**Background**

A small film-effects studio shoots miniatures in several passes, for example one for the miniature and one for its mask, and combines them later. The passes match only if every movement repeats. The studio needs a motorised XYZ camera motion rig with a pan axis. It carries a miniature on a rod, or a light camera on an adapter.

**Goals**

- Carry 3 kg, centred on the mounting point, on a stock half-inch (12.7 mm) rod.
- Travel at least 600 mm lengthwise, 300 mm across and 300 mm in height, at 50, 50 and 25 mm/s.
- Pan without end at 45°/s, with 5 N m for awkward loads.
- Return to a position within 0.1 mm and 0.15°, from either direction.
- Run straight within 0.5 mm over each travel.
- Hold every axis when the power fails.
- Find its own zero on every axis after switching on.
- Leave the payload in clear view from both long sides and from above.

**Constraints**

- Six rigs a year.
- Indoor studio, 10 to 35 °C, on floors up to 10 mm out of level. It may be weighted or tied down for extreme shots.
- It runs from the studio's driver box: 48 V, 300 W, four 3 A stepper-motor channels and 5 V for sensors.
- With the long axis parked at mid-travel and leads removed, it fits within 1,250 × 850 × 1,050 mm.
- Two people carry it: 50 kg at most.
- Cost aim: €9,000 a rig in parts and shop time, without the driver box.
- The maker is a small machine shop. It cuts only plain, straight-faced gears, and six rigs a year pay for no moulds or casting patterns.

**Design reasoning**

**What the shots ask of the structure**

The arm with its carriage and head comes to about 5.6 kg. With the payload, Z lifts (5.6 + 3) × 9.81 = 84 N. X moves about 30 kg; reaching 50 mm/s in 0.1 s takes 30 × 0.5 = 15 N plus drag. Stiffness, repeatability and holding without power govern, not strength.

**1. Stack three slides and reach out with an arm**

A gantry would spread the load better, but it needs a second long slide, and its legs and bridge block the views from the sides and above. I stack Y on X, stand Z on Y, and put the pan head on an arm. The pan axis is 290 mm from the Z screw, with the socket pointing up.

The arm is 50.8 mm square aluminium tube. Its 6.35 mm wall holds M5 threads and dowels. Under 3 kg at 260 mm it bends 29.4 × 260³ / (3 × 69,000 × 379,000) = 0.007 mm.

The upright is 76.2 × 50.8 mm tube. Even with the whole 84 N at the pan axis it sees 84 × 0.344 = 29 N m, under 5 MPa at its lowest row of holes.

**2. Use one slide design in two lengths**

The slides are 958 mm long for X and 618 mm for Y and Z. Carriage, stops and end blocks use 266.6 mm, which leaves 691.4 and 351.4 mm of travel. The surplus leaves room for the end switches, which trip some millimetres before the stops. Sharing carriages, end blocks, caps and housings gives batches of 18 to 36 a year, which helps the cost aim.

**3. Support the rods along their length**

X rods held only at their ends would span 886 mm. With 146 N on each, a 19.05 mm rod sags 146 × 886³ / (48 × 206,000 × 6,465) = 1.6 mm on simple supports, and 0.4 mm with built-in ends. The first fails the 0.5 mm target and the second uses most of it.

So each rod lies in a cradle on a milled aluminium spine, drawn down by M4 screws every 101.6 mm. Open ball bushings pass the ribs. The spine alone spaces the rods: one bore in each end block is 0.3 mm wider, and one in each carriage 0.16 mm, so the parts cannot fight each other.

With Y at its end, one X rod carries about 146 + 190 × 0.178 / 0.1048 = 470 N, more than half of it on the bushing nearer the head.

**4. Drive with a sliding screw**

- A toothed belt on a 16-tooth, 5.08 mm pitch pulley moves 0.41 mm per full step. Z would also drop without power.
- A ball screw runs easily but back-drives, so Z would need a brake.
- A rolled 12.7 × 5.08 mm screw moves 0.0254 mm per full step and costs less than either a ground screw or a ball screw with brake.

A split bronze nut with a 90 N spring takes out the backlash. At 600 rpm I count on 0.5 N m from a size 23 motor. The nut takes 0.1 N m and the screw passes about 60%: 2π × 0.6 × 0.4 / 0.00508 = 297 N. Z has a screw and nut of half the lead, 2.54 mm, so that it should lock even when well oiled. At 590 rpm it passes only about 42%: 2π × 0.42 × 0.4 / 0.00254 = 416 N, rated at 400 N, against 84 N.

The long screw whirls at about 1,370 rpm; it turns at 590.

A pair of angular-contact bearings at the motor end takes the thrust. The idler bearing floats, so the screw can grow with heat. The motors sit in line through beam couplings, since the parked size allows it.

**5. Pan through a belt and a worm**

The motor holds 1.1 N m, so it cannot give 5 N m directly. A spur gearbox would not lock. A single-start worm and a 40-tooth wheel have a lead angle of 3.6° and should lock.

A 2:1 belt brings the total to 80:1, or 0.0225° per full step, and puts the 1.15 kg motor 95 mm nearer the column than the worm.

The wheel needs a throat to touch the worm along a line. The shop cannot cut one, so the wheel is bought. It is shrunk over its key, so it cannot rock. Each worm is cut and lapped to its own case, lid and wheel, for 0.03 mm of backlash: 0.03 / 20 rad = 0.086°.

Belt and worm could give about 16 N m. The driver current is set down to 5 N m rated and 8 N m peak, to spare the bronze.

**6. Stand on six adjustable feet**

Three 12.7 mm cross plates carry the X slide. Their M10 feet are 396 mm apart across the rig and 713 mm along it. Each plate has three foot holes a side, and the end plates' feet stand in the outer ones. Wide plates take more floor beside the set, but a safe stand comes first. Spare M6 holes take tie-downs.

The feet reach 160 mm past the risers. With 300 N on one foot a plate bends 300 × 160³ / (3 × 69,000 × 30,900) = 0.19 mm. At 6.35 mm thick it would bend 1.5 mm and spoil the straightness.

**7. Find zero and keep the leads safe**

A magnet under each carriage trips a Hall switch at the motor end and a reed switch at the other. Both are normally closed, so a broken wire reads as a limit. The slides' Hall chips aren't in the model yet, only their bare boards. A Hall sensor reads a magnet in the pan shaft.

Each axis ends in an eight-pin plug; the pan sensor has its own three-pin plug. Screwed saddles take the pull on the leads. The box's leads hang from above, with slack for the whole travel.

**Making six a year**

- Spines, carriages, end blocks, housings and gear case: milled 6061-T6. All four bushing seats of a carriage are bored in one set-up.
- Flat plates: laser-cut, then drilled or milled where they locate something.
- Upright and arm: tube welded into shallow pockets. The faces that set them square are milled after welding.
- Caps, shafts and collar: turned. The worm is case-hardened, ground and polished.
- Rods: hardened shafting, sawn, drilled and tapped.
- Bought: screws with nuts, bushings, bearings, couplings, motors, wheel, pulleys, belt, feet and sensors.

**Putting it together**

1. Screw the rods to the spines; fit risers, boards and switches.
2. Build the carriages with bushings, screw and nut; build the end blocks with bearings, caps and bumpers.
3. Complete X and Z on the bench. Bolt X to its cross plates and level it.
4. Fit the mounting plate and the bare Y rail, then build Y up in place.
5. Add the upright, then the Z slide, with a key through the upright's back wall.
6. Add the arm, gearbox and pan motor; tension the belt at the bracket's slots.
7. Fit saddles and plugs, home each axis and compare two passes.

For service, a rating plate is peeled off to open its bearing cap. The pan wheel comes off its shaft only with heat or a press, and a new one needs a matched worm.

**Check against the brief**

- Travel: met, 691 × 351 × 351 mm between stops; the switches trip some millimetres sooner. The pan shaft has no stop and carries no cable, so it turns without end.
- Payload, speeds and pan torque: to be tested; the sums above leave margin.
- Rod: met, a 12.77 mm socket. Its two screws should hold 13 N m dry but only 8.7 N m oiled, close to the 8 N m peak. That rests on an assumed friction, so the grip isn't shown: measure it on an oiled rod, and set the driver's peak lower if it slips.
- Return within 0.1 mm and 0.15°: to be tested. There are no encoders, so a lost step shows only at the next homing. Heat alone can cause a miss: if the room is 10 K warmer in the next pass, the aluminium from the cross plates up to the Z screw's thrust bearings grows about 750 × 10 × 0.000023 = 0.17 mm and lifts the head. With the arm high, the screw takes back hardly any of it. The control must correct for this, or the studio must say how steady it can keep the room.
- Straightness: to be tested, at both ends of the temperature range.
- Holding without power: to be tested, with the Z screw well oiled. Z should lock down to a thread friction of 0.021, with 0.064 N m to spare at 0.06. With the 5.08 mm lead of X and Y it would lock only down to 0.045, with 0.025 N m to spare at 0.06, and on an over-oiled screw the arm could sink onto hands in the set.
- Finding zero: not shown yet. The pan has its sensor, but the slides' Hall chips must be added to their boards before homing can be tested.
- Clear view: met by the structure, as only the column stands behind the payload; the hanging leads must be led up behind it.
- Floor: met; the feet lower a plate by more than 20 mm.
- Temperature: to be tested. Over 25 K the X screw and its aluminium spine grow apart by 886 × 25 × 0.000006 = 0.13 mm, and the idler bearing has about 3 mm to float. The steel rods are screwed to that spine and differ from it by 886 × 25 × 0.000012 = 0.27 mm, which may bow the slide. Before release the bow must be worked out with the rods gripped; if it passes 0.5 mm, their fixing must change.
- Driver box: four 3 A motors at 48 V. Shaft power is at most about 126 W with all axes at speed; total draw is to be tested.
- Parked size: met, 1,087 × 747 × 940 mm.
- Mass: about 46.5 kg when the pieces are added up, 7.7 kg of it in the cross plates; under 50 kg, to be weighed with its leads.
- Six a year: met, with no moulds or patterns.
- Cost: not costed; bought parts and shop hours have to be priced against the €9,000 first. Shared slide parts, rolled screws, stock gears and welded tube serve it.

The main trade-off is stability against floor space and weight. Homing takes Y and Z to their ends at every start, so the rig must withstand a knock at the head unweighted. On 6.35 mm plates with feet only 236 mm apart, the centre of mass would come within 36 mm of the feet's edge, and a push of 44 × 9.81 × 0.036 / 0.79 = 20 N at the head would tip the rig.

With full payload and every slide at its worst end, the centre of mass now stays 125 mm inside the feet across the rig and 115 mm along it. Tipping takes a steady push of 49 × 9.81 × 0.115 / 0.79 = 70 N at the head. A swinging arm of 4 kg at 1.5 m/s brings 4.5 J. To tip the rig, the centre of mass, 0.30 m up, must rise 21 mm, which takes 49 × 9.81 × 0.021 = 10 J. Someone who leans on the head can still tip it, so extreme shots need sandbags or tie-downs. For ordinary shots this stays open: the feet must stand farther apart both ways, or the studio must agree to weight the rig whenever it runs, which it has yet to be asked.

design.py (build123d, millimetres) builds the pieces and their assembly, and ends with product, the parts list, where each made piece names the folder of its shop programs. Its other words: bodies: what moves as one, the first standing still; joins: how the copies of a body hold; joints: a tree, each at 0 in the pose drawn; stops: copies that meet at the end of a range; couples: gears, screws, belts and cables; cables: drawn only; order: each copy with the way it comes from, and how far; show: about six seconds of the product at work; in_place: wound, tied or threaded where it sits; yearly: how many are made in a year; spec: the ratings, loads, sizes and flows of such a product; lead: screwed in along its way; drives: what moves each axis; tools: tool points with their payload; unit: two parts of one bought reducer or screw; tolerances: datums, sizes and fits that matter, by piece. Part 1 of 3:

FILE: design.py
"""Four-axis motion-control rig: three lead-screw slides at right angles and a worm-driven pan head."""

import math

from build123d import *


# ---- Threads and fits
PITCH = {2: 0.4, 3: 0.5, 4: 0.7, 5: 0.8, 6: 1, 8: 1, 10: 1.5, 20: 1, 22: 1}  # M8, M20 and M22 are fine
CLEAR = {2: 2.2, 3: 3.4, 4: 4.5, 5: 5.5, 6: 6.6}
SINK = 2.24  # ISO 10642 head over its thread's diameter
RUN_OUT = 2  # pitches of drilled hole under a blind thread
LEAD_IN = 0.5
EDGE = 0.4
DOWEL_D, DOWEL_L, DOWEL_DEPTH, DOWEL_TIGHT, DOWEL_HOLE, DOWEL_SLOT = 6, 16, 9, 5.98, 6.02, 2
MAGNET_D, MAGNET_H, MAGNET_HOLE = 6, 3, 6.1


def grid(a, b, x=0, y=0):
    """The corners of an a by b pattern about x, y."""
    return [(x + i * a / 2, y + j * b / 2) for i, j in ((-1, -1), (1, -1), (1, 1), (-1, 1))]


def polar(r, degrees):
    return r * math.cos(math.radians(degrees)), r * math.sin(math.radians(degrees))


# ---- Slides. Each has its own frame: x along the screw toward the motor, z toward the carriage's face.
LONG, SHORT = 958, 618  # over the end blocks: X; Y and Z
LENGTHS = (LONG, SHORT, SHORT)
WIDTH = 152.4
BLOCK_H, BLOCK_T = 57.15, 36
UNDER = -BLOCK_H / 2
ROD_D, ROD_Y, ROD_Z, ROD_BORE, ROD_CHAMFER = 19.05, 52.4, -5.5, 19.08, 0.5
ROD_FLOAT, BUSHING_FLOAT = 0.3, 0.16  # the spine alone spaces the rods: one bore of each block and carriage is so much wider
ROD_PITCH, ROD_TAP, ROD_CASE = 101.6, 9, 1.6  # M4 screws, tapped under its hard case, draw each rod into a cradle
RIB_ANGLE, RIB_HALF, RIB_TOP = 45, 4.6, -9.5
ROD_SEAT, M4_BORE = 22.5, 7.5  # from the rod's axis to its screws' heads
SPINE_W, SPINE_TOP = 67, 0
CHANNEL_W, CHANNEL_FLOOR, GROOVE_W, GROOVE_FLOOR = 44.4, -17.5, 14, -20.5
SPINE_WEB, SPINE_LIP = 3, 3  # the walls are undercut from the channel, to lighten them
TIES, TIE_SINK, TIE_TAP = [(-13, -23), (13, -23)], 6, 12  # end block to spine
MOUNT_ALONG, MOUNT_ACROSS, MOUNT_SINK, M6_BORE = 100, 30, 6.5, 11  # spine to its carrier
RISER_L, RISER_W, RISER_T = 76.2, 25.4, 12.7
RISER_SEAT, RISER_PLAY = 0.8, 0.3  # a cross groove in the spine's foot clocks each riser
RISER_DOWEL_L, SPINE_DOWEL_TOP, DOWEL_EASY = 24, GROOVE_FLOOR - 1, 6.3

SCREW_D, SCREW_ROOT, LEAD, SCREW_FLAT = 12.7, 9.7, 5.08, 2.15  # stub Acme
FINE_LEAD = 2.54  # on Z, so that it locks when oiled: the same thread form at half the size
JOURNAL_D, SHOULDER_D = 8, 11
BEARING_D, BEARING_W, BEARING_SPLIT = 22, 7, 12.5  # 708 and 608
CAP_D, CAP_T, CAP_PLAY, CAP_RECESS, CAP_TAP = 40, 4, 0.1, 4.8, 7.5  # the cap clamps the narrowest ISO 492 pair, clear of its recess's floor
CAP_HOLES = grid(22, 22)
SEAT_END = CAP_T + 2 * BEARING_W
THROAT_D, THROAT_END, WELL_D = 20, 21, 28
IDLER_AT, CLIP_GROOVE, CLIP_T = 8, 7.6, 0.8  # DIN 471 groove
COUPLING_D, COUPLING_L, COUPLING_AT, CLAMP_IN = 25, 30, 23.5, 4.5
SHIM_T, CLAMP_TURN = 0.5, 14  # the clamp screws look up the key holes at this angle
KEY_HOLE_D = 9
BLOCK_KEY_HOLE = COUPLING_AT + CLAMP_IN
HOUSING_KEY_HOLE = COUPLING_AT + COUPLING_L - CLAMP_IN - BLOCK_T
HOUSING_L, SPIGOT_H, COVER_T = 25.4, 1.6, 4.76
BUMPER_D, BUMPER_BORE, BUMPER_OUT = 19, 13.5, 20
CAP_BORE, CAP_LIP, CAP_RELIEF = 16.5, 1.8, 17.5
BUMPER_NECK_D, BUMPER_NECK, BARB_D, BARB_RAMP, BUMPER_IN = 16.4, 2, 17.2, 0.8, 3.6  # the barb snaps behind the cap's lip
BUMPER_SLIT = 3.175  # toward the spine: it closes to let the barb pass

# NEMA 23 face: four holes on a 47.14 square, 38.1 pilot, 6.35 shaft
MOTOR_D, MOTOR_L, MOTOR_FLANGE, MOTOR_CAP, STATOR_D = 57.15, 97, 5, 10, 56
MOTOR_HOLES, PILOT_D, PILOT_BORE, PILOT_DEPTH = grid(47.14, 47.14), 38.1, 38.15, 2
SHAFT_D, SHAFT_L, SHAFT_FLAT, ROTOR_D = 6.35, 20.6, 2.7, 28

DECK = 22.2  # the carriage's face above the screw
SKIRT = -26
TUNNEL_W, TUNNEL_ROOF, KEEL_W, KEEL = 94, 2, 28, -13.5
WINDOW_L, WINDOW_W, WINDOW_Y = 100, 20, 25  # lightening slots under the plate
DECK_HOLES, DECK_TAP, DECK_DOWELS = grid(133.4, 133.4), 13.6, [(-58, -28), (58, -28)]
BUSHING_D, BUSHING_L, BUSHING_GAP, BUSHING_BORE = 31.75, 41.3, 70, 31.77  # 3/4 inch open type
RETAINER_D, RETAINER_DEPTH = 3.45, 2  # its 0.136 inch retention hole, opposite the opening
RETAINER_SEAT, M3_BORE = 24.4, 6.5  # the screw's head seats here, so its tip enters that hole and cannot press the shell
BUSHINGS, MOUTH_D, MOUTH_DEPTH = grid(105, 2 * ROD_Y), 32.2, 3  # eased mouths lead them in
NUT_THREAD, NUT_THREAD_L, NUT_FLANGE_D, NUT_FLANGE = 20, 9, 22, 3
NUT_TAP, NUT_ROOM, SCREW_WAY = 12, 56, 14
NUT_BODY_D, NUT_HALF, NUT_DOG, NUT_COLLAR, NUT_WEAR = 15, 20, 5, 3, 1
NUT_WIRE, NUT_SPRING_D, NUT_SPRING_L = 1.8, 18.7, 26  # five active coils, 47 long when free: 90 N as fitted
NUT_SPRING_END = NUT_HALF + NUT_WEAR + NUT_COLLAR + NUT_SPRING_L

SENSOR_IN = BUMPER_OUT + NUT_FLANGE + WIDTH / 2  # under the carriage's middle at the end of its travel
BOARD_L, BOARD_W, BOARD_T, BOARD_HOLES = 80, 12, 1.6, (-28, 28)
EXIT_AT, EXIT_L, EXIT_W = 66, 36, 8  # the sensor lead's way out, past the board
REED_L, REED_W, REED_H, SENSOR_TAP = 64, 8, 4, 5.2
REED_IN = SENSOR_IN - 9  # the magnet stops short of the reed's blind middle
LABEL_T = 0.76
RATING_W, RATING_LOW, RATING_HIGH, RATING_NOTCH = 101.6, 5, 28, 20
SERIAL_L, SERIAL_W, SERIAL_R, SERIAL_AT = 42, 10, 1.5, (-12, -12)

# ---- Base
PLATE_L, PLATE_W, PLATE_T, PLATE_R, PLATE_PITCH, PLATE_MIDDLE, PLATE_TOP = 181, 420, 12.7, 2, 317.5, -6, 56.2
GRID_PITCH, GRID_ROWS = 39, (173, 198)
FOOT_HOLES = [(i * GRID_PITCH, side * GRID_ROWS[1]) for i in (-1, 0, 1) for side in (-1, 1)]
SPARE_HOLES = [(i * GRID_PITCH, side * y) for side in (-1, 1) for y in GRID_ROWS for i in range(-2, 3) if (i * GRID_PITCH, side * y) not in FOOT_HOLES]
MOUNT_HOLES = grid(MOUNT_ALONG, MOUNT_ACROSS)
MOUNT_DOWELS = (-MOUNT_ALONG / 2, MOUNT_ALONG / 2)
PAD_D, PAD_H, STUD_D, STUD_FROM, STUD_TOP, BALL_Z = 48, 13, 10, 22, 76, 9
WHEEL_D, WHEEL_H, WHEEL_HUB_D, WHEEL_HUB_H, WHEEL_CHAMFER = 37, 7, 20, 3, 0.5
WHEEL_HEX, WHEEL_TOP = 17, 14

# ---- Stack
DECK_T = 7.94  # the plates under the upright and the arm
DECK_W = 152  # just inside the carriage, so that a vise takes it
SADDLE_T, SADDLE_WINDOW = 9.53, 64
SADDLE_HOLES = grid(MOUNT_ACROSS, MOUNT_ALONG)
SADDLE_DOWELS = [(0, y, SADDLE_T) for y in MOUNT_DOWELS]
TUBE_SEAT, TUBE_PLAY, CORNER_D, CORNER_IN = 1.5, 0.3, 6.4, 1.5  # a pocket with relieved corners places each tube for welding
UPRIGHT_BEAD, ARM_BEAD = 3, 5
SKIM, Z_GAP = 0.3, 0.8  # milled off the upright's face after welding; the Z slide stands clear of the welded plate
COLUMN_BACK = 19  # the Z slide behind the Y carriage's middle
UPRIGHT_W, UPRIGHT_D, UPRIGHT_H, UPRIGHT_WALL, ACCESS_D = 76.2, 50.8, 298, 3.175, 12
UPRIGHT_HOLES = [(side * MOUNT_ACROSS / 2, 65 + i * MOUNT_ALONG) for i in range(3) for side in (-1, 1)]
UPRIGHT_DOWELS = [(0, 0, UPRIGHT_HOLES[i][1]) for i in (0, -1)]
UPRIGHT_FACE = BLOCK_H - WIDTH / 2  # from the Y carriage's middle
UPRIGHT_FOOT = (UPRIGHT_W, UPRIGHT_D, -COLUMN_BACK, UPRIGHT_FACE - SKIM + UPRIGHT_D / 2)
ARM_W, ARM_L, ARM_WALL = 50.8, 253, 6.35
ARM_FOOT = (ARM_W, ARM_W, 0, 0)
ARM_SPARES = [(-141, -12.7), (-141, 12.7)]
POSE = (-214, -5, -175)  # each carriage from its slide's middle

# ---- Head. The arm's frame: its root's middle, axes as the rig's. The gearbox's: the pan axis at the case's underside.
CASE_L, CASE_W, CASE_H, CASE_X = 80, 66.7, 50.8, -7
PAN_X, PAN_Y = -260, (ARM_W - CASE_W) / 2
HEAD_T, HEAD_W, HEAD_TIP, HEAD_STEP, HEAD_TAIL = 6.35, 76.2, -312, -226, -165
HEAD_HOLES = grid(42, 26, -195)
ARM_DOWELS, CASE_DOWELS = [(-240, 0), (-174, 0)], [(CASE_X - 20, -26), (CASE_X + 20, -26)]
HEAD_DOWEL_OUT, CASE_REAM, DOWEL_DRILL = 5.5, 11.5, 5.8
CASE_HOLES, CASE_TAP = grid(69.8, 56.6, CASE_X), 8.2
BASE_HOLES, BASE_TAP = grid(64, 50, CASE_X), 11
LID_T = 3.2
MODULE, TEETH, WORM_PITCH_D, WORM_L, BACKLASH, PRESSURE = 1, 40, 16, 22, 0.03, 20
WORM_X, WORM_Z = -(MODULE * TEETH + WORM_PITCH_D) / 2, 37
WORM_LEAD = math.pi * MODULE
WORM_BEARING_D, WORM_BEARING_W, WORM_SPLIT = 19, 6, 11.5  # 698
WORM_BORE = 19.02  # the outer rings slide in, and the cap clamps them
WORM_NEAR, WORM_FAR, WORM_STUB, WORM_END = -24, 17, -49, 54.5  # shoulders and ends along y
WORM_SEAL_END, WORM_FLAT_FROM = 37, 38.5
WORM_FLOOR, WORM_RELIEF_D, STUB_HOLE, RELIEF = WORM_NEAR - WORM_BEARING_W, 16, 9.5, 1  # a drift reaches the near bearing through the stub's hole
GLAND_THREAD, GLAND_TAP, GLAND_CORE, GLAND_AF = 22, 8, 9.6, 25.4  # the worm's cap; the bearings pass clear through its thread
GLAND_NOSE_D, GLAND_NOSE, GLAND_NECK_D, GLAND_SHIM_D = 18.4, 3.3, 20.4, 27
GLAND_NECK, GLAND_L, GLAND_BORE, GLAND_SEAT = 9.2, 14, 9, 6
GLAND_HEAD = CASE_W / 2 + SHIM_T - WORM_FAR - WORM_BEARING_W
WORM_SEAL_D, OUTPUT_SEAL_D, SEAL_W = 14, 28, 4
CAVITY_D, CAVITY_FLOOR, LID_SPIGOT, LID_BOSS_D, LID_BOSS, LID_PRESS = 46, 10, 3.5, 38, 7.8, 0.02
LID_PLAY = 0.02  # the spigot keeps the upper bearing in line with the lower
OUTPUT_D, OUTPUT_TOP = 20, 75
MODEL_ROD_D, SOCKET_D, SOCKET_DEPTH = 12.7, 12.77, 28  # the socket takes stock half-inch rod
OUTPUT_BEARING_D, OUTPUT_BEARING_W, OUTPUT_SPLIT = 32, 7, 23.8  # 6804
OUTPUT_FOOT = CAVITY_FLOOR - OUTPUT_BEARING_W
OUTPUT_BODY_D, GEAR_FROM, GEAR_FACE, GEAR_HUB_D, GEAR_PRESS = 23, 25, 8, 32, 0.03  # the wheel is shrunk on, so it cannot rock on its key
GEAR_RIM_D, GEAR_THROAT_R, HOB_R = 43, WORM_PITCH_D / 2 - MODULE, WORM_PITCH_D / 2 + 1.25 * MODULE
SPACER_FROM, SPACER_TO = WORM_Z + GEAR_FACE / 2, CASE_H - LID_BOSS
KEY_W, KEY_L, KEY_Z, KEY_SEAT, KEYWAY = 6, 12, 33, 6.5, 12.8  # DIN 6885
INDEX_Z, INDEX_SEAT, INDEX_TIP, INDEX_L, INDEX_PITCH = 18, 8, 13, 24, 0.5  # M5 x 0.5 barrel
GREASE_AT = (3, 28.5)
COLLAR_D, COLLAR_H, COLLAR_Z, COLLAR_BORE = 33, 10, 54.5, 20.05
GRIP_Z, COLLAR_FLAT, COLLAR_FLAT_W = COLLAR_Z + COLLAR_H / 2, 9.5, 6.35  # the collar's own screw bears on a flat
GRIP_WAYS = [Vector(polar(1, a)) for a in (-45, 45)]  # two M5 cup points at 4 N m hold 13 N m on a dry rod and 8.7 on an oiled one
PAN_MOTOR_Z = 29.2
BELT_PITCH, BELT_W, BELT_BACK, PITCH_LINE = 5.08, 6.35, 1, 0.25  # XL
SMALL_TEETH, LARGE_TEETH, BELT_CENTRES, BELT_Y = 16, 32, 95.7, 50
PAN_MOTOR_X = WORM_X + math.sqrt(BELT_CENTRES**2 - (WORM_Z - PAN_MOTOR_Z) ** 2)
PULLEY_W, PULLEY_RIM, PULLEY_HUB, SMALL_HUB_D, LARGE_HUB_D = 7.4, 0.8, 7, 18, 38
PULLEY_SCREW = -PULLEY_W / 2 - PULLEY_RIM - PULLEY_HUB / 2
BRACKET_DROP = PAN_MOTOR_Z + HEAD_T + ARM_W / 2  # from the motor's axis to the arm's
BRACKET_LOW, BRACKET_SLOTS, BRACKET_PLAY, BRACKET_BORE = 12, (-15, 15), 6, 38.4

LEAD_D, LEAD_TWIST, REED_LEAD_D = 3.2, 30, 2
STRAND = LEAD_D / 2 + 0.1  # each lead of a pair from their middle
PLUG_L, PLUG_W, PLUG_H = 30, 22, 16
CLIP_L, CLIP_W, CLIP_H, CLIP_GAP, CLIP_HOLES, CLIP_TAP = 24, 8, 5, 2.9, (-8, 8), 6  # a screwed saddle squeezes the leads by 0.3
ARM_CLIPS = [(-238, 1), (-170, -1)]  # along the arm, and its side: the index lead's and the pan motor's

LOW = (Align.CENTER, Align.CENTER, Align.MIN)
HIGH = (Align.CENTER, Align.CENTER, Align.MAX)
X, Y, Z = Vector(1, 0, 0), Vector(0, 1, 0), Vector(0, 0, 1)


def facing(point, way):
    """A place whose z axis points along way."""
    return Plane(origin=point, z_dir=way).location


def inner(length):
    """From a slide's middle to its end blocks."""
    return length / 2 - BLOCK_T


def rod_stations(length):
    count = int(2 * inner(length) // ROD_PITCH) + 1
    return [(i - (count - 1) / 2) * ROD_PITCH for i in range(count)]


def sensor_holes(length):
    return [(at + x, 0, GROOVE_FLOOR) for at in (REED_IN - inner(length), inner(length) - SENSOR_IN) for x in BOARD_HOLES]


def on_rib(down, out=0):
    """y and z of a point so far down the rib from the rod's axis, and so far to its outer side."""
    (a, b), (c, d) = polar(down, 180 + RIB_ANGLE), polar(out, 270 + RIB_ANGLE)
    return ROD_Y + a + c, ROD_Z + b + d


def rod_screw_seats(length):
    (y, z), (dy, dz) = on_rib(ROD_SEAT), polar(1, 180 + RIB_ANGLE)
    return [facing((x, side * y, z), (0, side * dy, dz)) for side in (-1, 1) for x in rod_stations(length)]


SPINE_HALF = [on_rib((ROD_Z - UNDER) * math.sqrt(2) - RIB_HALF, RIB_HALF), on_rib((ROD_Z - RIB_TOP) * math.sqrt(2) - RIB_HALF, RIB_HALF),
              (SPINE_W / 2, RIB_TOP), (SPINE_W / 2, SPINE_TOP), (CHANNEL_W / 2, SPINE_TOP), (CHANNEL_W / 2, SPINE_TOP - SPINE_LIP),
              (SPINE_W / 2 - SPINE_WEB, SPINE_TOP - SPINE_LIP), (SPINE_W / 2 - SPINE_WEB, CHANNEL_FLOOR),
              (GROOVE_W / 2, CHANNEL_FLOOR), (GROOVE_W / 2, GROOVE_FLOOR)]
SPINE_SECTION = SPINE_HALF + [(-y, z) for y, z in reversed(SPINE_HALF)]
PLATES = [PLATE_MIDDLE + i * PLATE_PITCH for i in (-1, 0, 1)]
X_MOUNTS = [(at + x, y) for at in PLATES for x, y in MOUNT_HOLES]
X_RISERS = [at + x for at in PLATES for x in MOUNT_DOWELS]
Z_MOUNTS = [(z - Z_GAP - SHORT / 2, y) for y, z in UPRIGHT_HOLES]
Z_DOWELS = [z - Z_GAP - SHORT / 2 for _, _, z in UPRIGHT_DOWELS]
BUSHING_SEATS = [Pos(x, y, ROD_Z) * Rot(math.copysign(90 - RIB_ANGLE, -y), 0, 0) for x, y in BUSHINGS]


# ---- Features
class Turned(BasePartObject):
    """An outline of (diameter, z) corners revolved about z."""

    def __init__(self, *corners, mode=Mode.ADD):
        outline = Face(Wire.make_polygon([(d / 2, 0, z) for d, z in corners]))
        super().__init__(Solid.revolve(outline, 360, Axis.Z), mode=mode)


def point_of(d, angle=140):
    """The length of a drill's point."""
    return d / 2 / math.tan(math.radians(angle / 2))


class TappedHole(Turned):
    """A blind thread at its major diameter, with the tap drill's hole under it."""

    def __init__(self, d, depth, angle=140):
        core, deep = d - PITCH[d], depth + RUN_OUT * PITCH[d]
        super().__init__((0, 0), (d, 0), (d, -depth), (core, -depth), (core, -deep), (0, -deep - point_of(core, angle)), mode=Mode.SUBTRACT)


class Seat(Turned):
    """A flat-bottomed bore with a lead-in at its mouth."""

    def __init__(self, d, depth, lead=LEAD_IN, mode=Mode.SUBTRACT):
        super().__init__((0, 0), (d + 2 * lead, 0), (d, -lead), (d, -depth), (0, -depth), mode=mode)


class SunkHole(Turned):
    """Clearance and countersink for an ISO 10642 screw."""

    def __init__(self, d, depth):
        super().__init__((0, 0), (SINK * d, 0), (CLEAR[d], (CLEAR[d] - SINK * d) / 2), (CLEAR[d], -depth), (0, -depth), mode=Mode.SUBTRACT)


def eased_slot(length, width, depth):
    """The room of a slot along x, down from z = 0, with a lead-in at its mouth."""
    with BuildPart() as p:
        with BuildSketch():
            SlotCenterToCenter(length, width + 2 * LEAD_IN)
        extrude(amount=-2 * LEAD_IN, taper=45)
        with BuildSketch():
            SlotCenterToCenter(length, width)
        extrude(amount=-depth)
    return p.part


def dowel_holes(hole, slot, out, depth):
    """The room for two dowels in a face that looks along out: a reamed hole, and a slot that points at it."""
    with BuildPart() as p:
        with Locations(facing(hole, out)):
            Seat(DOWEL_HOLE, depth, mode=Mode.ADD)
        with Locations(Plane(slot, x_dir=Vector(slot) - Vector(hole), z_dir=out)):
            add(eased_slot(DOWEL_SLOT, DOWEL_HOLE, depth))
    return p.part


# ---- Base
def make_cross_plate():
    with BuildPart() as p:
        with BuildSketch():
            RectangleRounded(PLATE_L, PLATE_W, PLATE_R)
        extrude(amount=PLATE_T)
        with Locations(*FOOT_HOLES):
            Hole(STUD_D / 2)
        with Locations(*SPARE_HOLES):
            Hole(6 / 2)
        with Locations(*MOUNT_HOLES):
            Hole(CLEAR[6] / 2)
        with Locations(*[(x, 0, PLATE_T) for x in MOUNT_DOWELS]):
            Seat(DOWEL_EASY, PLATE_T)
    return p.part


def make_riser_bar():
    with BuildPart() as p:
        Box(RISER_W, RISER_L, RISER_T, align=LOW)
        with GridLocations(0, MOUNT_ACROSS, 1, 2):
            Hole(CLEAR[6] / 2)
        with Locations(facing((0, 0, 0), -Z)):
            Seat(DOWEL_TIGHT, RISER_T)
    return p.part


def make_lock_wheel():
    with BuildPart() as p:
        with Locations((0, 0, WHEEL_HUB_H)):
            Cylinder(WHEEL_D / 2, WHEEL_H - WHEEL_HUB_H, align=LOW)
        chamfer(p.edges().filter_by(GeomType.CIRCLE), WHEEL_CHAMFER)
        Cylinder(WHEEL_HUB_D / 2, WHEEL_HUB_H, align=LOW)
        with BuildSketch(Plane.XY.offset(WHEEL_H)):
            RegularPolygon(WHEEL_HEX / 2, 6, major_radius=False)
        extrude(amount=WHEEL_TOP - WHEEL_H)
        Hole(STUD_D / 2)
    return p.part


def make_foot_pad():
    with BuildPart() as p:
        Turned((0, 0), (PAD_D, 0), (PAD_D, 4), (18, PAD_H), (0, PAD_H))
        fillet(p.edges().filter_by(GeomType.CIRCLE).sort_by(Axis.Z)[1], 3)
        with Locations((0, 0, BALL_Z)):
            Sphere(STUD_D / 2, mode=Mode.SUBTRACT)
    return p.part


def make_foot_stud():
    with BuildPart() as p:
        with Locations((0, 0, BALL_Z)):
            Sphere(STUD_D / 2)
        Turned((0, BALL_Z), (5.6, BALL_Z), (5.6, PAD_H + 1), (STUD_D, PAD_H + 3), (STUD_D, STUD_TOP - 1), (STUD_D - 2, STUD_TOP), (0, STUD_TOP))
        with BuildSketch(Plane.XY.offset(STUD_TOP)):
            RegularPolygon(2.5, 6, major_radius=False)
        extrude(amount=-5, mode=Mode.SUBTRACT)
    return p.part


# ---- Slides
def spine(length, dowels, risers=True, tapped=(), counterbored=()):
    end = inner(length)
    with BuildPart() as p:
        with BuildSketch(Plane.YZ):
            Polygon(*SPINE_SECTION, align=None)
            with Locations((-ROD_Y, ROD_Z), (ROD_Y, ROD_Z)):
                Circle(ROD_D / 2, mode=Mode.SUBTRACT)
        extrude(amount=end, both=True)
        with Locations(*[Pos(end - SENSOR_IN + EXIT_AT, 0, z) * Rot(turn, 0, 0) for z, turn in ((GROOVE_FLOOR, 0), (UNDER, 180))]):
            add(eased_slot(EXIT_L - EXIT_W, EXIT_W, (GROOVE_FLOOR - UNDER) / 2), mode=Mode.SUBTRACT)
        with Locations(*[facing((x, 0, UNDER + RISER_SEAT * risers), -Z) for x in dowels]):
            Seat(DOWEL_TIGHT, CHANNEL_FLOOR - UNDER)
        if risers:
            with Locations(*[(x, 0, UNDER) for x in dowels]):
                Box(RISER_W + RISER_PLAY, WIDTH, RISER_SEAT, align=LOW, mode=Mode.SUBTRACT)
        with Locations(*sensor_holes(length)):
            TappedHole(2, SENSOR_TAP)
        with Locations(*rod_screw_seats(length)):
            Cylinder(M4_BORE / 2, ROD_SEAT, align=LOW, mode=Mode.SUBTRACT)
            Cylinder(CLEAR[4] / 2, ROD_SEAT, align=HIGH, mode=Mode.SUBTRACT)
        with Locations(*[facing((side * end, y, z), X * side) for side in (-1, 1) for y, z in TIES]):
            TappedHole(4, TIE_TAP, 118)
        for x, y in tapped:
            with Locations((x, y)):
                Hole(6 / 2)
        for x, y in counterbored:
            with Locations((x, y, CHANNEL_FLOOR)):
                CounterBoreHole(CLEAR[6] / 2, M6_BORE / 2, MOUNT_SINK)
    return p.part


def make_x_spine():
    return spine(LONG, X_RISERS, tapped=X_MOUNTS)


def make_y_spine():
    return spine(SHORT, MOUNT_DOWELS, counterbored=MOUNT_HOLES)


def make_z_spine():
    return spine(SHORT, Z_DOWELS, risers=False, tapped=Z_MOUNTS)


def guide_rod(length):
    with BuildPart() as p:
        with BuildSketch(Plane.YZ):
            Circle(ROD_D / 2)
        extrude(amount=length / 2, both=True)
        chamfer(p.edges().filter_by(GeomType.CIRCLE), ROD_CHAMFER)
        with Locations(*[(x, 0, ROD_D / 2) for x in rod_stations(length)]):
            TappedHole(4, ROD_TAP)
            Hole(CLEAR[4] / 2, ROD_CASE)
    return p.part


def make_long_rod():
    return guide_rod(LONG)


def make_short_rod():
    return guide_rod(SHORT)


def make_end_block():
    """Inner face at x = 0. One block serves both ends, so the motor can go on either."""
    with BuildPart() as p:
        with BuildSketch(Plane.YZ):
            Rectangle(WIDTH, BLOCK_H)
        extrude(amount=BLOCK_T)
        with Locations(facing((0, 0, 0), -X)):
            Seat(CAP_D, CAP_RECESS)
        with Locations(facing((CAP_RECESS, 0, 0), -X)):
            Seat(BEARING_D, SEAT_END - CAP_RECESS)
        with Locations(*[facing((CAP_RECESS, y, z), -X) for y, z in CAP_HOLES]):
            TappedHole(3, CAP_TAP)
        with Locations(*[facing((0, side * ROD_Y, ROD_Z), -X) for side in (-1, 1)]):
            Seat(ROD_BORE, BLOCK_T)
        with BuildSketch(Plane.YZ):
            with Locations((ROD_Y, ROD_Z)):
                SlotCenterToCenter(ROD_FLOAT, ROD_BORE)
        extrude(amount=BLOCK_T, mode=Mode.SUBTRACT)
        with Locations(Plane.YZ.offset(BLOCK_T)):
            CounterBoreHole(THROAT_D / 2, WELL_D / 2, BLOCK_T - THROAT_END)
            Seat(PILOT_BORE, PILOT_DEPTH)
            with Locations(*MOTOR_HOLES):
                TappedHole(4, TIE_TAP)
            with Locations(*TIES):
                CounterBoreHole(CLEAR[4] / 2, M4_BORE / 2, TIE_SINK)
        with Locations((BLOCK_KEY_HOLE, 0, 0)):
            Cylinder(KEY_HOLE_D / 2, BLOCK_H, align=LOW, mode=Mode.SUBTRACT)
        with Locations(*[(BLOCK_T / 2, side * ROD_Y, ROD_Z) for side in (-1, 1)]):
            Cylinder(6 / 2, BLOCK_H, align=HIGH, mode=Mode.SUBTRACT)
    return p.part


def make_bearing_cap():
    with BuildPart() as p:
        Cylinder((CAP_D - CAP_PLAY) / 2, CAP_T, align=LOW)
        chamfer(p.edges().sort_by(Axis.Z)[-1], LEAD_IN)
        with Locations((0, 0, CAP_T)):
            Hole(CAP_RELIEF / 2, CAP_T - CAP_LIP)
        with Locations(facing((0, 0, 0), -Z)):
            Seat(CAP_BORE, CAP_T)
        with Locations(*[facing((x, y, 0), -Z) for x, y in CAP_HOLES]):
            SunkHole(3, CAP_T)
    return p.part


def make_bumper():
    with BuildPart() as p:
        Cylinder(BUMPER_D / 2, BUMPER_OUT, align=HIGH)
        chamfer(p.edges().sort_by(Axis.Z)[0], EDGE)
        Turned((0, 0), (BUMPER_NECK_D, 0), (BUMPER_NECK_D, BUMPER_NECK), (BARB_D, BUMPER_NECK), (BARB_D, BUMPER_IN - BARB_RAMP), (BUMPER_NECK_D, BUMPER_IN), (0, BUMPER_IN))
        Hole(BUMPER_BORE / 2)
        with Locations((0, -BUMPER_D / 2)):
            Box(BUMPER_SLIT, BUMPER_D, 2 * BUMPER_OUT, mode=Mode.SUBTRACT)
    return p.part


def make_motor_housing():
    with BuildPart() as p:
        Cylinder(PILOT_D / 2, SPIGOT_H, align=HIGH)
        chamfer(p.edges().sort_by(Axis.Z)[0], EDGE)
        Box(BLOCK_H, BLOCK_H, HOUSING_L, align=LOW)
        Hole(WELL_D / 2)
        with Locations((0, 0, HOUSING_L)):
            Seat(PILOT_BORE, PILOT_DEPTH)
        with Locations(*MOTOR_HOLES):
            Hole(CLEAR[4] / 2)
        with Locations(facing((0, 0, HOUSING_KEY_HOLE), Y)):
            Cylinder(KEY_HOLE_D / 2, BLOCK_H, align=LOW, mode=Mode.SUBTRACT)
        with Locations(*[facing((x, UNDER, HOUSING_L / 2), -Y) for x in CLIP_HOLES]):
            TappedHole(3, CLIP_TAP, 118)
    return p.part


def make_end_cover():
    with BuildPart() as p:
        with BuildSketch():
            RectangleRounded(BLOCK_H, BLOCK_H, PLATE_R)
        extrude(amount=COVER_T)
        with Locations(*MOTOR_HOLES):
            Hole(CLEAR[4] / 2)
    return p.part


def make_carriage():
    with BuildPart() as p:
        with BuildSketch(Plane.YZ):
            with Locations((0, SKIRT)):
                Rectangle(WIDTH, DECK - SKIRT, align=LOW[1:])
                Rectangle(TUNNEL_W, TUNNEL_ROOF - SKIRT, align=LOW[1:], mode=Mode.SUBTRACT)
            Rectangle(KEEL_W, -2 * KEEL)
            Circle(SCREW_WAY / 2, mode=Mode.SUBTRACT)
            with Locations((-ROD_Y, ROD_Z)):
                Circle(BUSHING_BORE / 2, mode=Mode.SUBTRACT)
            with Locations((ROD_Y, ROD_Z)):
                SlotCenterToCenter(BUSHING_FLOAT, BUSHING_BORE, mode=Mode.SUBTRACT)
        extrude(amount=WIDTH / 2, both=True)
        with BuildSketch():
            with Locations((0, -WINDOW_Y), (0, WINDOW_Y)):
                SlotOverall(WINDOW_L, WINDOW_W)
        extrude(amount=DECK, mode=Mode.SUBTRACT)
        with Locations(*[facing((x, y, ROD_Z), (x, 0, 0)) for x, y in grid(WIDTH, 2 * ROD_Y)]):
            Seat(MOUTH_D, MOUTH_DEPTH)
        with Locations(Plane.YZ.offset(WIDTH / 2)):
            CounterBoreHole((NUT_THREAD - PITCH[NUT_THREAD]) / 2, NUT_THREAD / 2, NUT_TAP, NUT_ROOM)
        with Locations((0, 0, DECK)):
            with Locations(*DECK_HOLES):
                TappedHole(6, DECK_TAP)
            with Locations(*DECK_DOWELS):
                Seat(DOWEL_TIGHT, DECK - TUNNEL_ROOF)
        with Locations(*[seat * Pos(0, 0, RETAINER_SEAT) for seat in BUSHING_SEATS]):
            Cylinder(M3_BORE / 2, RETAINER_SEAT, align=LOW, mode=Mode.SUBTRACT)
            Cylinder(3 / 2, RETAINER_SEAT, align=HIGH, mode=Mode.SUBTRACT)
        with Locations((0, 0, KEEL)):
            Hole(MAGNET_HOLE / 2, MAGNET_H)
    return p.part


def make_rating_plate():
    with BuildPart() as p:
        with BuildSketch():
            with Locations((0, RATING_LOW)):
                Rectangle(RATING_W, RATING_HIGH - RATING_LOW, align=LOW[1:])
            Circle(RATING_NOTCH / 2, mode=Mode.SUBTRACT)
        extrude(amount=LABEL_T)
    return p.part


def make_serial_plate():
    with BuildPart() as p:
        with BuildSketch():
            RectangleRounded(SERIAL_L, SERIAL_W, SERIAL_R)
        extrude(amount=LABEL_T)
    return p.part


def make_limit_board():
    with BuildPart() as p:
        Box(BOARD_L, BOARD_W, BOARD_T, align=LOW)
        with Locations(*[(x, 0) for x in BOARD_HOLES]):
            Hole(CLEAR[2] / 2)
    return p.part


def make_reed_switch():
    with BuildPart() as p:
        with BuildSketch():
            SlotOverall(REED_L, REED_W)
        extrude(amount=BOARD_T)
        Box(REED_L / 2, REED_W, REED_H, align=LOW)
        with Locations(*[(x, 0) for x in BOARD_HOLES]):
            Hole(CLEAR[2] / 2)
    return p.part


def make_ball_bushing():
    """Along x, open downward."""
    with BuildPart() as p:
        with BuildSketch(Plane.YZ):
            Circle(BUSHING_D / 2)
            Circle((ROD_D + 0.04) / 2, mode=Mode.SUBTRACT)
        extrude(amount=BUSHING_L / 2, both=True)
        chamfer(p.edges().filter_by(GeomType.CIRCLE), LEAD_IN)
        with BuildSketch(Plane.YZ):
            Polygon((0, 0), polar(BUSHING_D, 270 - BUSHING_GAP / 2), polar(BUSHING_D, 270 + BUSHING_GAP / 2), align=None)
        extrude(amount=BUSHING_L, both=True, mode=Mode.SUBTRACT)
        with Locations((0, 0, BUSHING_D / 2)):
            Hole(RETAINER_D / 2, RETAINER_DEPTH)
    return p.part


def lead_screw(length, lead=LEAD):
    end = inner(length)
    turns = int(2 * end // lead)
    flank = (LEAD / 2 - SCREW_FLAT) * lead / LEAD
    root = SCREW_D - (SCREW_D - SCREW_ROOT) * lead / LEAD
    groove = [(SCREW_D, 0), (root, flank), (root, lead / 2), (SCREW_D, lead / 2 + flank)]
    thread = [(d, (i - turns / 2) * lead + z) for i in range(turns) for d, z in groove]
    clip = IDLER_AT + BEARING_W
    idler = [(SCREW_D, 1), (SHOULDER_D, 2), (SHOULDER_D, IDLER_AT), (JOURNAL_D, IDLER_AT), (JOURNAL_D, clip), (CLIP_GROOVE, clip),
             (CLIP_GROOVE, clip + CLIP_T + 0.1), (JOURNAL_D, clip + CLIP_T + 0.1), (JOURNAL_D, clip + 2.5), (JOURNAL_D - 1, clip + 3), (0, clip + 3)]
    drive = [(SCREW_D, 1), (SHOULDER_D, 2), (SHOULDER_D, CAP_T), (JOURNAL_D, CAP_T), (JOURNAL_D, COUPLING_AT - 0.5),
             (SHAFT_D, COUPLING_AT - 0.5), (SHAFT_D, BLOCK_T), (SHAFT_D - 1, BLOCK_T + 0.5), (0, BLOCK_T + 0.5)]
    with BuildPart() as p:
        Turned(*[(d, -end - z) for d, z in reversed(idler)], *thread, *[(d, end + z) for d, z in drive])
    return p.part


def make_long_lead_screw():
    return lead_screw(LONG)


def make_short_lead_screw():
    return lead_screw(SHORT)


def make_fine_lead_screw():
    return lead_screw(SHORT, FINE_LEAD)


def make_drive_nut():
    """The flange bears on z = 0. Two dogs run through the follower to the spring's collar, so the spring draws the halves together:
    on Z it pulls this half down onto the flank that the weight loads."""
    with BuildPart() as p:
        with BuildSketch():
            Circle(NUT_FLANGE_D / 2)
            Rectangle(NUT_THREAD + 1, NUT_FLANGE_D, mode=Mode.INTERSECT)
        extrude(amount=NUT_FLANGE)
        Cylinder(NUT_THREAD / 2, NUT_THREAD_L, align=HIGH)
        Cylinder(NUT_SPRING_D / 2, NUT_HALF, align=HIGH)
        with BuildSketch():
            Circle(NUT_BODY_D / 2)
            Rectangle(NUT_DOG, NUT_THREAD, mode=Mode.INTERSECT)
        extrude(amount=-NUT_SPRING_END)
        with Locations((0, 0, -NUT_SPRING_END)):
            Cylinder(NUT_SPRING_D / 2, NUT_COLLAR, align=HIGH)
        Hole((SCREW_D + 0.1) / 2)
    return p.part


def make_nut_follower():
    with BuildPart() as p:
        Cylinder(NUT_SPRING_D / 2, NUT_COLLAR, align=HIGH)
        Cylinder(NUT_BODY_D / 2, NUT_HALF, align=HIGH)
        with BuildSketch():
            Circle(NUT_BODY_D / 2 + 0.1)
            Rectangle(NUT_DOG + 0.05, NUT_THREAD, mode=Mode.INTERSECT)
        extrude(amount=-NUT_HALF, mode=Mode.SUBTRACT)
        Hole((SCREW_D + 0.1) / 2)
    return p.part


def ring(bore, outside, width):
    with BuildPart() as p:
        Cylinder(outside / 2, width, align=LOW)
        Hole(bore / 2)
    return p.part


def make_nut_spring():
    return ring(NUT_SPRING_D - 2 * NUT_WIRE, NUT_SPRING_D, NUT_SPRING_L)


def make_circlip():
    with BuildPart() as p:
        with BuildSketch():
            Circle(5.3)
            with Locations((5.3, -1.9), (5.3, 1.9)):
                Circle(1.5)
                Circle(0.6, mode=Mode.SUBTRACT)
            Circle((CLIP_GROOVE - 0.1) / 2, mode=Mode.SUBTRACT)
            with Locations((5, 0)):
                Rectangle(6, 1, mode=Mode.SUBTRACT)
        extrude(amount=CLIP_T)
    return p.part


def make_coupling():
    """A beam coupling with a slit clamp hub at each end; the clamp screws face +y."""
    with BuildPart() as p:
        Cylinder(COUPLING_D / 2, COUPLING_L, align=LOW)
        chamfer(p.edges().filter_by(GeomType.CIRCLE), LEAD_IN)
        Hole(SHAFT_D / 2)
        with Locations(*[(0, 6 * (-1) ** i, COUPLING_L / 2 + 2 * i) for i in range(-2, 3)]):
            Box(COUPLING_D + 1, COUPLING_D, 0.6, mode=Mode.SUBTRACT)
        for z in (CLAMP_IN, COUPLING_L - CLAMP_IN):
            with Locations((COUPLING_D / 2, 0, z)):
                Box(COUPLING_D, 0.8, 2 * CLAMP_IN, mode=Mode.SUBTRACT)
            with Locations(facing((5.5, 5, z), Y)):
                Cylinder(3, COUPLING_D, align=LOW, mode=Mode.SUBTRACT)
                add(cap_screw(3, 10))
    return p.part


# ---- Stepper motor: the flange's face on z = 0, the shaft along +z, the lead toward -y
def make_motor_flange():
    with BuildPart() as p:
        with BuildSketch():
            RectangleRounded(MOTOR_D, MOTOR_D, 4)
        extrude(amount=-MOTOR_FLANGE)
        Cylinder(PILOT_D / 2, SPIGOT_H, align=LOW)
        Hole((SHAFT_D + 0.06) / 2)
        with Locations(*MOTOR_HOLES):
            Hole(5 / 2)
    return p.part


def make_motor_stator():
    with BuildPart() as p:
        with BuildSketch(Plane.XY.offset(-MOTOR_FLANGE)):
            Circle(STATOR_D / 2)
            Circle(ROTOR_D / 2 + 0.15, mode=Mode.SUBTRACT)
            with PolarLocations(18, 8):  # gaps between the eight wound poles
                Rectangle(12, 2.5, mode=Mode.SUBTRACT)
        extrude(amount=MOTOR_FLANGE + MOTOR_CAP - MOTOR_L)
    return p.part


def make_motor_cap():
    with BuildPart() as p:
        with Locations((0, 0, -MOTOR_L)):
            Cylinder(MOTOR_D / 2, MOTOR_CAP, align=LOW)
        fillet(p.edges().sort_by(Axis.Z)[0], 1)
        with Locations((0, 0, -MOTOR_L)):
            Hole(MOTOR_D / 2 - 3, 0.5)
        with Locations((0, 0, MOTOR_CAP - MOTOR_L)):
            Hole((SHAFT_D + 0.06) / 2, 6)
    return p.part


def make_motor_rotor():
    front, back = -MOTOR_FLANGE - 0.05, MOTOR_CAP - MOTOR_L + 0.05
    with BuildPart() as p:
        Turned((0, SHAFT_L), (SHAFT_D - 1, SHAFT_L), (SHAFT_D, SHAFT_L - 0.5), (SHAFT_D, front), (10, front), (10, front - 8), (ROTOR_D, front - 8),
               (ROTOR_D, back + 8), (10, back + 8), (10, back), (SHAFT_D, back), (SHAFT_D, back - 5.5), (0, back - 5.5))
        with Locations((0, SHAFT_FLAT + 1, SHAFT_L)):
            Box(SHAFT_D, 2, 16, align=HIGH, mode=Mode.SUBTRACT)
    return p.part


def make_plug():
    """The lead enters at the origin; the blades point along +x."""
    with BuildPart() as p:
        with Locations((PLUG_L / 2, 0)):
            Box(PLUG_L, PLUG_W, PLUG_H)
        fillet(p.edges().filter_by_position(Axis.X, 0, PLUG_L / 2), 4)
    return p.part


def make_plug_insert():
    with BuildPart() as p:
        with BuildSketch(Plane.YZ.offset(PLUG_L)):
            RectangleRounded(PLUG_W - 2, PLUG_H - 2, 3)
        extrude(amount=3)
        with BuildSketch(Plane.YZ.offset(PLUG_L + 3)):
            with GridLocations(4.6, 7, 4, 2):
                Rectangle(1.2, 4)
        extrude(amount=10)
    return p.part


def make_sensor_plug():
    with BuildPart() as p:
        Turned((0, 0), (5, 0), (9, 12), (9, 30), (7, 30), (7, 36), (5.4, 36), (5.4, 31), (0, 31))
    return p.part


def make_cable_clip():
    """A saddle over two leads that run along x."""
    with BuildPart() as p:
        with BuildSketch():
            SlotOverall(CLIP_L, CLIP_W, rotation=90)
        extrude(amount=CLIP_H)
        with BuildSketch(Plane.YZ):
            RectangleRounded(2 * LEAD_D + 1, 2 * CLIP_GAP, 1)
        extrude(amount=CLIP_W, both=True, mode=Mode.SUBTRACT)
        with Locations(*[(0, y) for y in CLIP_HOLES]):
            Hole(CLEAR[3] / 2)
    return p.part


# ---- Stack
def carriage_plate(thickness):
    """A plate on a carriage's four screws and two dowels."""
    with BuildPart() as p:
        with BuildSketch():
            RectangleRounded(DECK_W, DECK_W, PLATE_R)
        extrude(amount=thickness)
        with Locations(*[(x, y, thickness) for x, y in DECK_HOLES]):
            SunkHole(6, thickness)
        add(dowel_holes(*DECK_DOWELS, -Z, thickness), mode=Mode.SUBTRACT)
    return p.part


def make_mounting_plate():
    with BuildPart() as p:
        add(carriage_plate(SADDLE_T))
        Hole(SADDLE_WINDOW / 2)
        with Locations(*SADDLE_HOLES):
            Hole(6 / 2)
        add(dowel_holes(*SADDLE_DOWELS, Z, SADDLE_T), mode=Mode.SUBTRACT)
    return p.part


def corner_reliefs(w, d, x, y):
    return grid(w + TUBE_PLAY - 2 * CORNER_IN, d + TUBE_PLAY - 2 * CORNER_IN, x, y)


def tube_plate(w, d, x, y):
    """A carriage plate for a w by d tube at x, y. Its underside and holes are cut after welding, square to the tube."""
    with BuildPart() as p:
        add(carriage_plate(DECK_T))
        with BuildSketch(Plane.XY.offset(DECK_T)):
            with Locations((x, y)):
                Rectangle(w + TUBE_PLAY, d + TUBE_PLAY)
            with Locations(*corner_reliefs(w, d, x, y)):
                Circle(CORNER_D / 2)
        extrude(amount=-TUBE_SEAT, mode=Mode.SUBTRACT)
    return p.part


def make_deck_plate():
    return tube_plate(*UPRIGHT_FOOT)


def make_arm_plate():
    return tube_plate(*ARM_FOOT)


def weld_bead(w, d, leg):
    """A fillet round a w by d tube."""
    with BuildPart() as p:
        with BuildSketch():
            RectangleRounded(w + 2 * leg, d + 2 * leg, leg)
        extrude(amount=leg - EDGE, taper=45)
        Box(w, d, leg, align=LOW, mode=Mode.SUBTRACT)
    return p.part


def make_upright_bead():
    """Milled flush with the face that carries the Z spine."""
    with BuildPart() as p:
        with Locations((UPRIGHT_D / 2 - SKIM, 0)):
            add(weld_bead(UPRIGHT_D, UPRIGHT_W, UPRIGHT_BEAD))
        split(bisect_by=Plane.YZ)
    return p.part


def make_upright():
    """The face that carries the Z spine lies on x = 0; the key reaches its screws through the back wall."""
    with BuildPart() as p:
        with BuildSketch(Plane.XY.offset(-TUBE_SEAT)):
            with Locations((UPRIGHT_D / 2 - SKIM, 0)):
                Rectangle(UPRIGHT_D, UPRIGHT_W)
                Rectangle(UPRIGHT_D - 2 * UPRIGHT_WALL, UPRIGHT_W - 2 * UPRIGHT_WALL, mode=Mode.SUBTRACT)
        extrude(amount=UPRIGHT_H + TUBE_SEAT)
        Box(2 * SKIM, UPRIGHT_W, UPRIGHT_H, align=(Align.MAX, Align.CENTER, Align.MIN), mode=Mode.SUBTRACT)
        for x, d in ((0, CLEAR[6]), (UPRIGHT_D - SKIM, ACCESS_D)):
            with Locations(*[facing((x, y, z), X) for y, z in UPRIGHT_HOLES]):
                Hole(d / 2, UPRIGHT_WALL)
        add(dowel_holes(*UPRIGHT_DOWELS, -X, UPRIGHT_WALL), mode=Mode.SUBTRACT)
    return p.part


def make_arm():
    with BuildPart() as p:
        with BuildSketch(Plane.YZ.offset(TUBE_SEAT)):
            Rectangle(ARM_W, ARM_W)
            Rectangle(ARM_W - 2 * ARM_WALL, ARM_W - 2 * ARM_WALL, mode=Mode.SUBTRACT)
        extrude(amount=-ARM_L - TUBE_SEAT)
        with Locations(*[(x, y, ARM_W / 2) for x, y in HEAD_HOLES + ARM_SPARES]):
            Hole(5 / 2, ARM_WALL)
        with Locations(*[facing((PAN_X + PAN_MOTOR_X + x, ARM_W / 2, 0), Y) for x in BRACKET_SLOTS]):
            Hole(5 / 2, ARM_WALL)
        with Locations(*[(x, y, ARM_W / 2) for x, y in ARM_DOWELS]):
            Seat(DOWEL_TIGHT, ARM_WALL)
        with Locations(*[facing((at + x, side * ARM_W / 2, 0), Y) for at, side in ARM_CLIPS for x in CLIP_HOLES]):
            Hole(3 / 2, ARM_WALL)
    return p.part


# ---- Head
HEAD_OUTLINE = [(HEAD_TIP, ARM_W / 2 - HEAD_W), (HEAD_STEP, ARM_W / 2 - HEAD_W), (HEAD_STEP, -ARM_W / 2),
                (HEAD_TAIL, -ARM_W / 2), (HEAD_TAIL, ARM_W / 2), (HEAD_TIP, ARM_W / 2)]


def make_head_plate():
    with BuildPart() as p:
        with BuildSketch() as outline:
            Polygon(*HEAD_OUTLINE, align=None)
            fillet(outline.vertices(), PLATE_R)
        extrude(amount=HEAD_T)
        with Locations(*[(x, y, HEAD_T) for x, y in HEAD_HOLES]):
            SunkHole(5, HEAD_T)
        with Locations(*[facing((PAN_X + x, PAN_Y + y, 0), -Z) for x, y in BASE_HOLES]):
            SunkHole(5, HEAD_T)
        add(dowel_holes(*ARM_DOWELS, -Z, HEAD_T), mode=Mode.SUBTRACT)
        add(dowel_holes(*[(PAN_X + x, PAN_Y + y, HEAD_T) for x, y in CASE_DOWELS], Z, HEAD_T), mode=Mode.SUBTRACT)
    return p.part


def make_motor_bracket():
    """About the motor's axis; the slots tension the belt."""
    with BuildPart() as p:
        with BuildSketch():
            with Locations((0, MOTOR_D / 2)):
                RectangleRounded(MOTOR_D, MOTOR_D / 2 + BRACKET_DROP + BRACKET_LOW, PLATE_R, align=HIGH[1:])
            Circle(BRACKET_BORE / 2, mode=Mode.SUBTRACT)
            with Locations(*[(x, -BRACKET_DROP) for x in BRACKET_SLOTS]):
                SlotCenterToCenter(BRACKET_PLAY, CLEAR[5], mode=Mode.SUBTRACT)
        extrude(amount=HEAD_T)
        with Locations(*MOTOR_HOLES):
            Hole(4 / 2)
    return p.part

def make_gear_case():
    with BuildPart() as p:
        with Locations((CASE_X, 0)):
            Box(CASE_L, CASE_W, CASE_H, align=LOW)
        with Locations((0, 0, CASE_H)):
            Seat(CAVITY_D, CASE_H - CAVITY_FLOOR)
            with Locations(*CASE_HOLES):
                TappedHole(5, CASE_TAP)
        with Locations((0, 0, CAVITY_FLOOR)):
            Seat(OUTPUT_BEARING_D, OUTPUT_BEARING_W)
            Hole(OUTPUT_SEAL_D / 2, OUTPUT_BEARING_W + RELIEF)
        with Locations(*[facing((x, y, 0), -Z) for x, y in BASE_HOLES]):
            TappedHole(5, BASE_TAP)
        with Locations(*[facing((x, y, 0), -Z) for x, y in CASE_DOWELS]):
            Seat(DOWEL_TIGHT, CASE_REAM)
            Hole(DOWEL_DRILL / 2, CASE_REAM + RELIEF)
        with Locations(facing((WORM_X, CASE_W / 2 - GLAND_CORE, WORM_Z), Y)):
            Seat(WORM_BORE, CASE_W / 2 - GLAND_CORE - WORM_FLOOR)
        with Locations(facing((WORM_X, CASE_W / 2, WORM_Z), Y)):
            CounterBoreHole((GLAND_THREAD - PITCH[GLAND_THREAD]) / 2, GLAND_THREAD / 2, GLAND_TAP, GLAND_CORE)
            Hole(WORM_RELIEF_D / 2, CASE_W / 2 - WORM_FLOOR + RELIEF)
            Hole(STUB_HOLE / 2)
        with Locations(facing((0, CASE_W / 2, INDEX_Z), Y)):
            Hole(5 / 2, CASE_W / 2)
        with Locations(facing((GREASE_AT[0], -CASE_W / 2, GREASE_AT[1]), -Y)):
            Hole(4 / 2, CASE_W / 2)
    return p.part


def make_gear_lid():
    """Its flange lies on z = 0; the boss below holds the upper bearing."""
    with BuildPart() as p:
        Cylinder((CAVITY_D - LID_PLAY) / 2, LID_SPIGOT, align=HIGH)
        chamfer(p.edges().sort_by(Axis.Z)[0], EDGE)
        Cylinder(LID_BOSS_D / 2, LID_BOSS, align=HIGH)
        with Locations((CASE_X, 0)):
            Box(CASE_L, CASE_W, LID_T, align=LOW)
        with Locations(facing((0, 0, -LID_BOSS), -Z)):
            Seat(OUTPUT_BEARING_D - LID_PRESS, OUTPUT_BEARING_W)
        with Locations((0, 0, LID_T)):
            Seat(OUTPUT_SEAL_D, LID_T + LID_BOSS)
        with Locations(*CASE_HOLES):
            Hole(CLEAR[5] / 2)
    return p.part


WORM_D, WORM_ROOT_D = WORM_PITCH_D + 2 * MODULE, WORM_PITCH_D - 2.5 * MODULE
WORM_FLANK = math.tan(math.radians(PRESSURE))
WORM_GAP = WORM_LEAD / 2 - 2.5 * MODULE * WORM_FLANK  # the groove's width at its root
WORM_RAMP = (WORM_D - SHOULDER_D) / 2
WORM_OUTLINE = [(SHAFT_D - 1, WORM_STUB), (SHAFT_D, WORM_STUB + LEAD_IN), (SHAFT_D, WORM_FLOOR - LEAD_IN), (JOURNAL_D, WORM_FLOOR + LEAD_IN),
                (JOURNAL_D, WORM_NEAR), (SHOULDER_D, WORM_NEAR), (SHOULDER_D, -WORM_L / 2), (WORM_D, WORM_RAMP - WORM_L / 2),
                (WORM_D, WORM_L / 2 - WORM_RAMP), (SHOULDER_D, WORM_L / 2), (SHOULDER_D, WORM_FAR), (JOURNAL_D, WORM_FAR),
                (JOURNAL_D, WORM_SEAL_END - LEAD_IN), (SHAFT_D, WORM_SEAL_END + LEAD_IN), (SHAFT_D, WORM_END - LEAD_IN), (SHAFT_D - 1, WORM_END)]


def make_worm_shaft():
    """Along z about the worm's middle; a groove faces +x there."""
    root, rim = WORM_ROOT_D / 2, WORM_D / 2 + 0.2
    mouth = WORM_GAP + 2 * (rim - root) * WORM_FLANK
    with BuildPart() as turn:
        with BuildLine():
            Helix(WORM_LEAD, WORM_LEAD, root)
        with BuildSketch(Plane.XZ):
            Polygon((root, -WORM_GAP / 2), (rim, -mouth / 2), (rim, mouth / 2), (root, WORM_GAP / 2), align=None)
        sweep(is_frenet=True)
    with BuildPart() as p:
        with Locations(Rot(0, 0, 90)):
            Turned((0, WORM_STUB), *WORM_OUTLINE, (0, WORM_END))
        for i in range(-4, 4):
            with Locations((0, 0, i * WORM_LEAD)):
                add(turn.part, mode=Mode.SUBTRACT)
        with Locations((0, -SHAFT_FLAT - 1, WORM_FLAT_FROM)):
            Box(SHAFT_D, 2, WORM_END - WORM_FLAT_FROM, align=LOW, mode=Mode.SUBTRACT)
    return p.part


def wheel_flank(z, side):
    """One flank of a gap on +x at height z, from root to tip: the curve that the worm's thread leaves as it rolls past."""
    pitch = MODULE * TEETH / 2

    def thread_at(r):
        half = (WORM_LEAD / 2 + BACKLASH) / 2 - (r - WORM_PITCH_D / 2) * WORM_FLANK
        return -WORM_X - math.sqrt(r * r - z * z), side * half + WORM_LEAD * math.asin(z / r) / math.tau

    x, y = thread_at(HOB_R)
    points = [polar(x, math.degrees(y / pitch))]
    for r in [HOB_R - 0.55 * MODULE * i for i in range(6)]:
        (x, y), (u, v) = thread_at(r), thread_at(r - 0.001)
        touch = (pitch - x) * (u - x) / (v - y)  # where the flank's normal passes through the pitch point
        points.append(polar(math.hypot(x, touch), math.degrees(math.atan2(touch, x) - (touch - y) / pitch)))
    return points


def make_worm_wheel():
    """About the middle of its teeth; a tooth lies on +x there. The throat wraps 60 degrees of the worm, so the flanks touch along a line."""
    with BuildPart() as gap:
        for z in [i * (GEAR_FACE + 0.4) / 6 for i in range(-3, 4)]:
            with BuildSketch(Plane.XY.offset(z)):
                with BuildLine():
                    left, right = Spline(*wheel_flank(z, -1)), Spline(*wheel_flank(z, 1))
                    Line(left @ 0, right @ 0)
                    Line(left @ 1, right @ 1)
                make_face()
        loft()
    with BuildPart() as p:
        Cylinder(GEAR_RIM_D / 2, GEAR_FACE)
        Torus(-WORM_X, GEAR_THROAT_R, mode=Mode.SUBTRACT)
        with Locations((0, 0, GEAR_FROM - WORM_Z)):
            Cylinder(GEAR_HUB_D / 2, WORM_Z - GEAR_FROM, align=LOW)
        with Locations(facing((0, 0, GEAR_FROM - WORM_Z), -Z)):
            Seat(OUTPUT_D - GEAR_PRESS, SPACER_FROM - GEAR_FROM)
        with Locations((KEYWAY / 2, 0)):
            Box(KEYWAY, KEY_W, CASE_H, mode=Mode.SUBTRACT)
        with PolarLocations(0, TEETH, 180 / TEETH):
            add(gap.part, mode=Mode.SUBTRACT)
    return p.part


def make_wheel_spacer():
    """Its length sets the output shaft's end play: it is faced last, to suit the measured stack."""
    return ring(COLLAR_BORE, OUTPUT_BODY_D, SPACER_TO - SPACER_FROM)


OUTPUT_OUTLINE = [(OUTPUT_D - 1, OUTPUT_FOOT), (OUTPUT_D, OUTPUT_FOOT + LEAD_IN), (OUTPUT_D, CAVITY_FLOOR), (OUTPUT_BODY_D, CAVITY_FLOOR),
                  (OUTPUT_BODY_D, GEAR_FROM), (OUTPUT_D, GEAR_FROM), (OUTPUT_D, OUTPUT_TOP - LEAD_IN), (OUTPUT_D - 1, OUTPUT_TOP)]


def make_output_shaft():
    with BuildPart() as p:
        Turned((0, OUTPUT_FOOT), *OUTPUT_OUTLINE, (0, OUTPUT_TOP))
        with Locations((0, 0, OUTPUT_TOP)):
            Seat(SOCKET_D, SOCKET_DEPTH)
        with BuildSketch(Plane.YZ.offset(KEY_SEAT)):
            with Locations((0, KEY_Z)):
                SlotOverall(KEY_L, KEY_W, rotation=90)
        extrude(amount=KEY_W, mode=Mode.SUBTRACT)
        with Locations(facing((INDEX_SEAT, 0, INDEX_Z), X)):
            Cylinder(MAGNET_HOLE / 2, OUTPUT_D, align=LOW, mode=Mode.SUBTRACT)
        with Locations((COLLAR_FLAT + 1, 0, GRIP_Z)):
            Box(2, OUTPUT_D, COLLAR_FLAT_W, mode=Mode.SUBTRACT)
        with Locations(*[facing((0, 0, GRIP_Z), way) for way in GRIP_WAYS]):
            Cylinder(CLEAR[5] / 2, OUTPUT_D, align=LOW, mode=Mode.SUBTRACT)
    return p.part


def make_key():
    with BuildPart() as p:
        with BuildSketch(Plane.YZ):
            SlotOverall(KEY_L, KEY_W, rotation=90)
        extrude(amount=KEY_W)
    return p.part


def make_collar():
    with BuildPart() as p:
        Cylinder(COLLAR_D / 2, COLLAR_H, align=LOW)
        chamfer(p.edges().sort_by(Axis.Z)[-1], LEAD_IN)
        with Locations(facing((0, 0, 0), -Z)):
            Seat(COLLAR_BORE, COLLAR_H)
        with Locations(facing((0, 0, COLLAR_H / 2), X)):
            Cylinder(4 / 2, COLLAR_D, align=LOW, mode=Mode.SUBTRACT)
        with Locations(*[facing((0, 0, COLLAR_H / 2), way) for way in GRIP_WAYS]):
            Cylinder(5 / 2, COLLAR_D, align=LOW, mode=Mode.SUBTRACT)
    return p.part
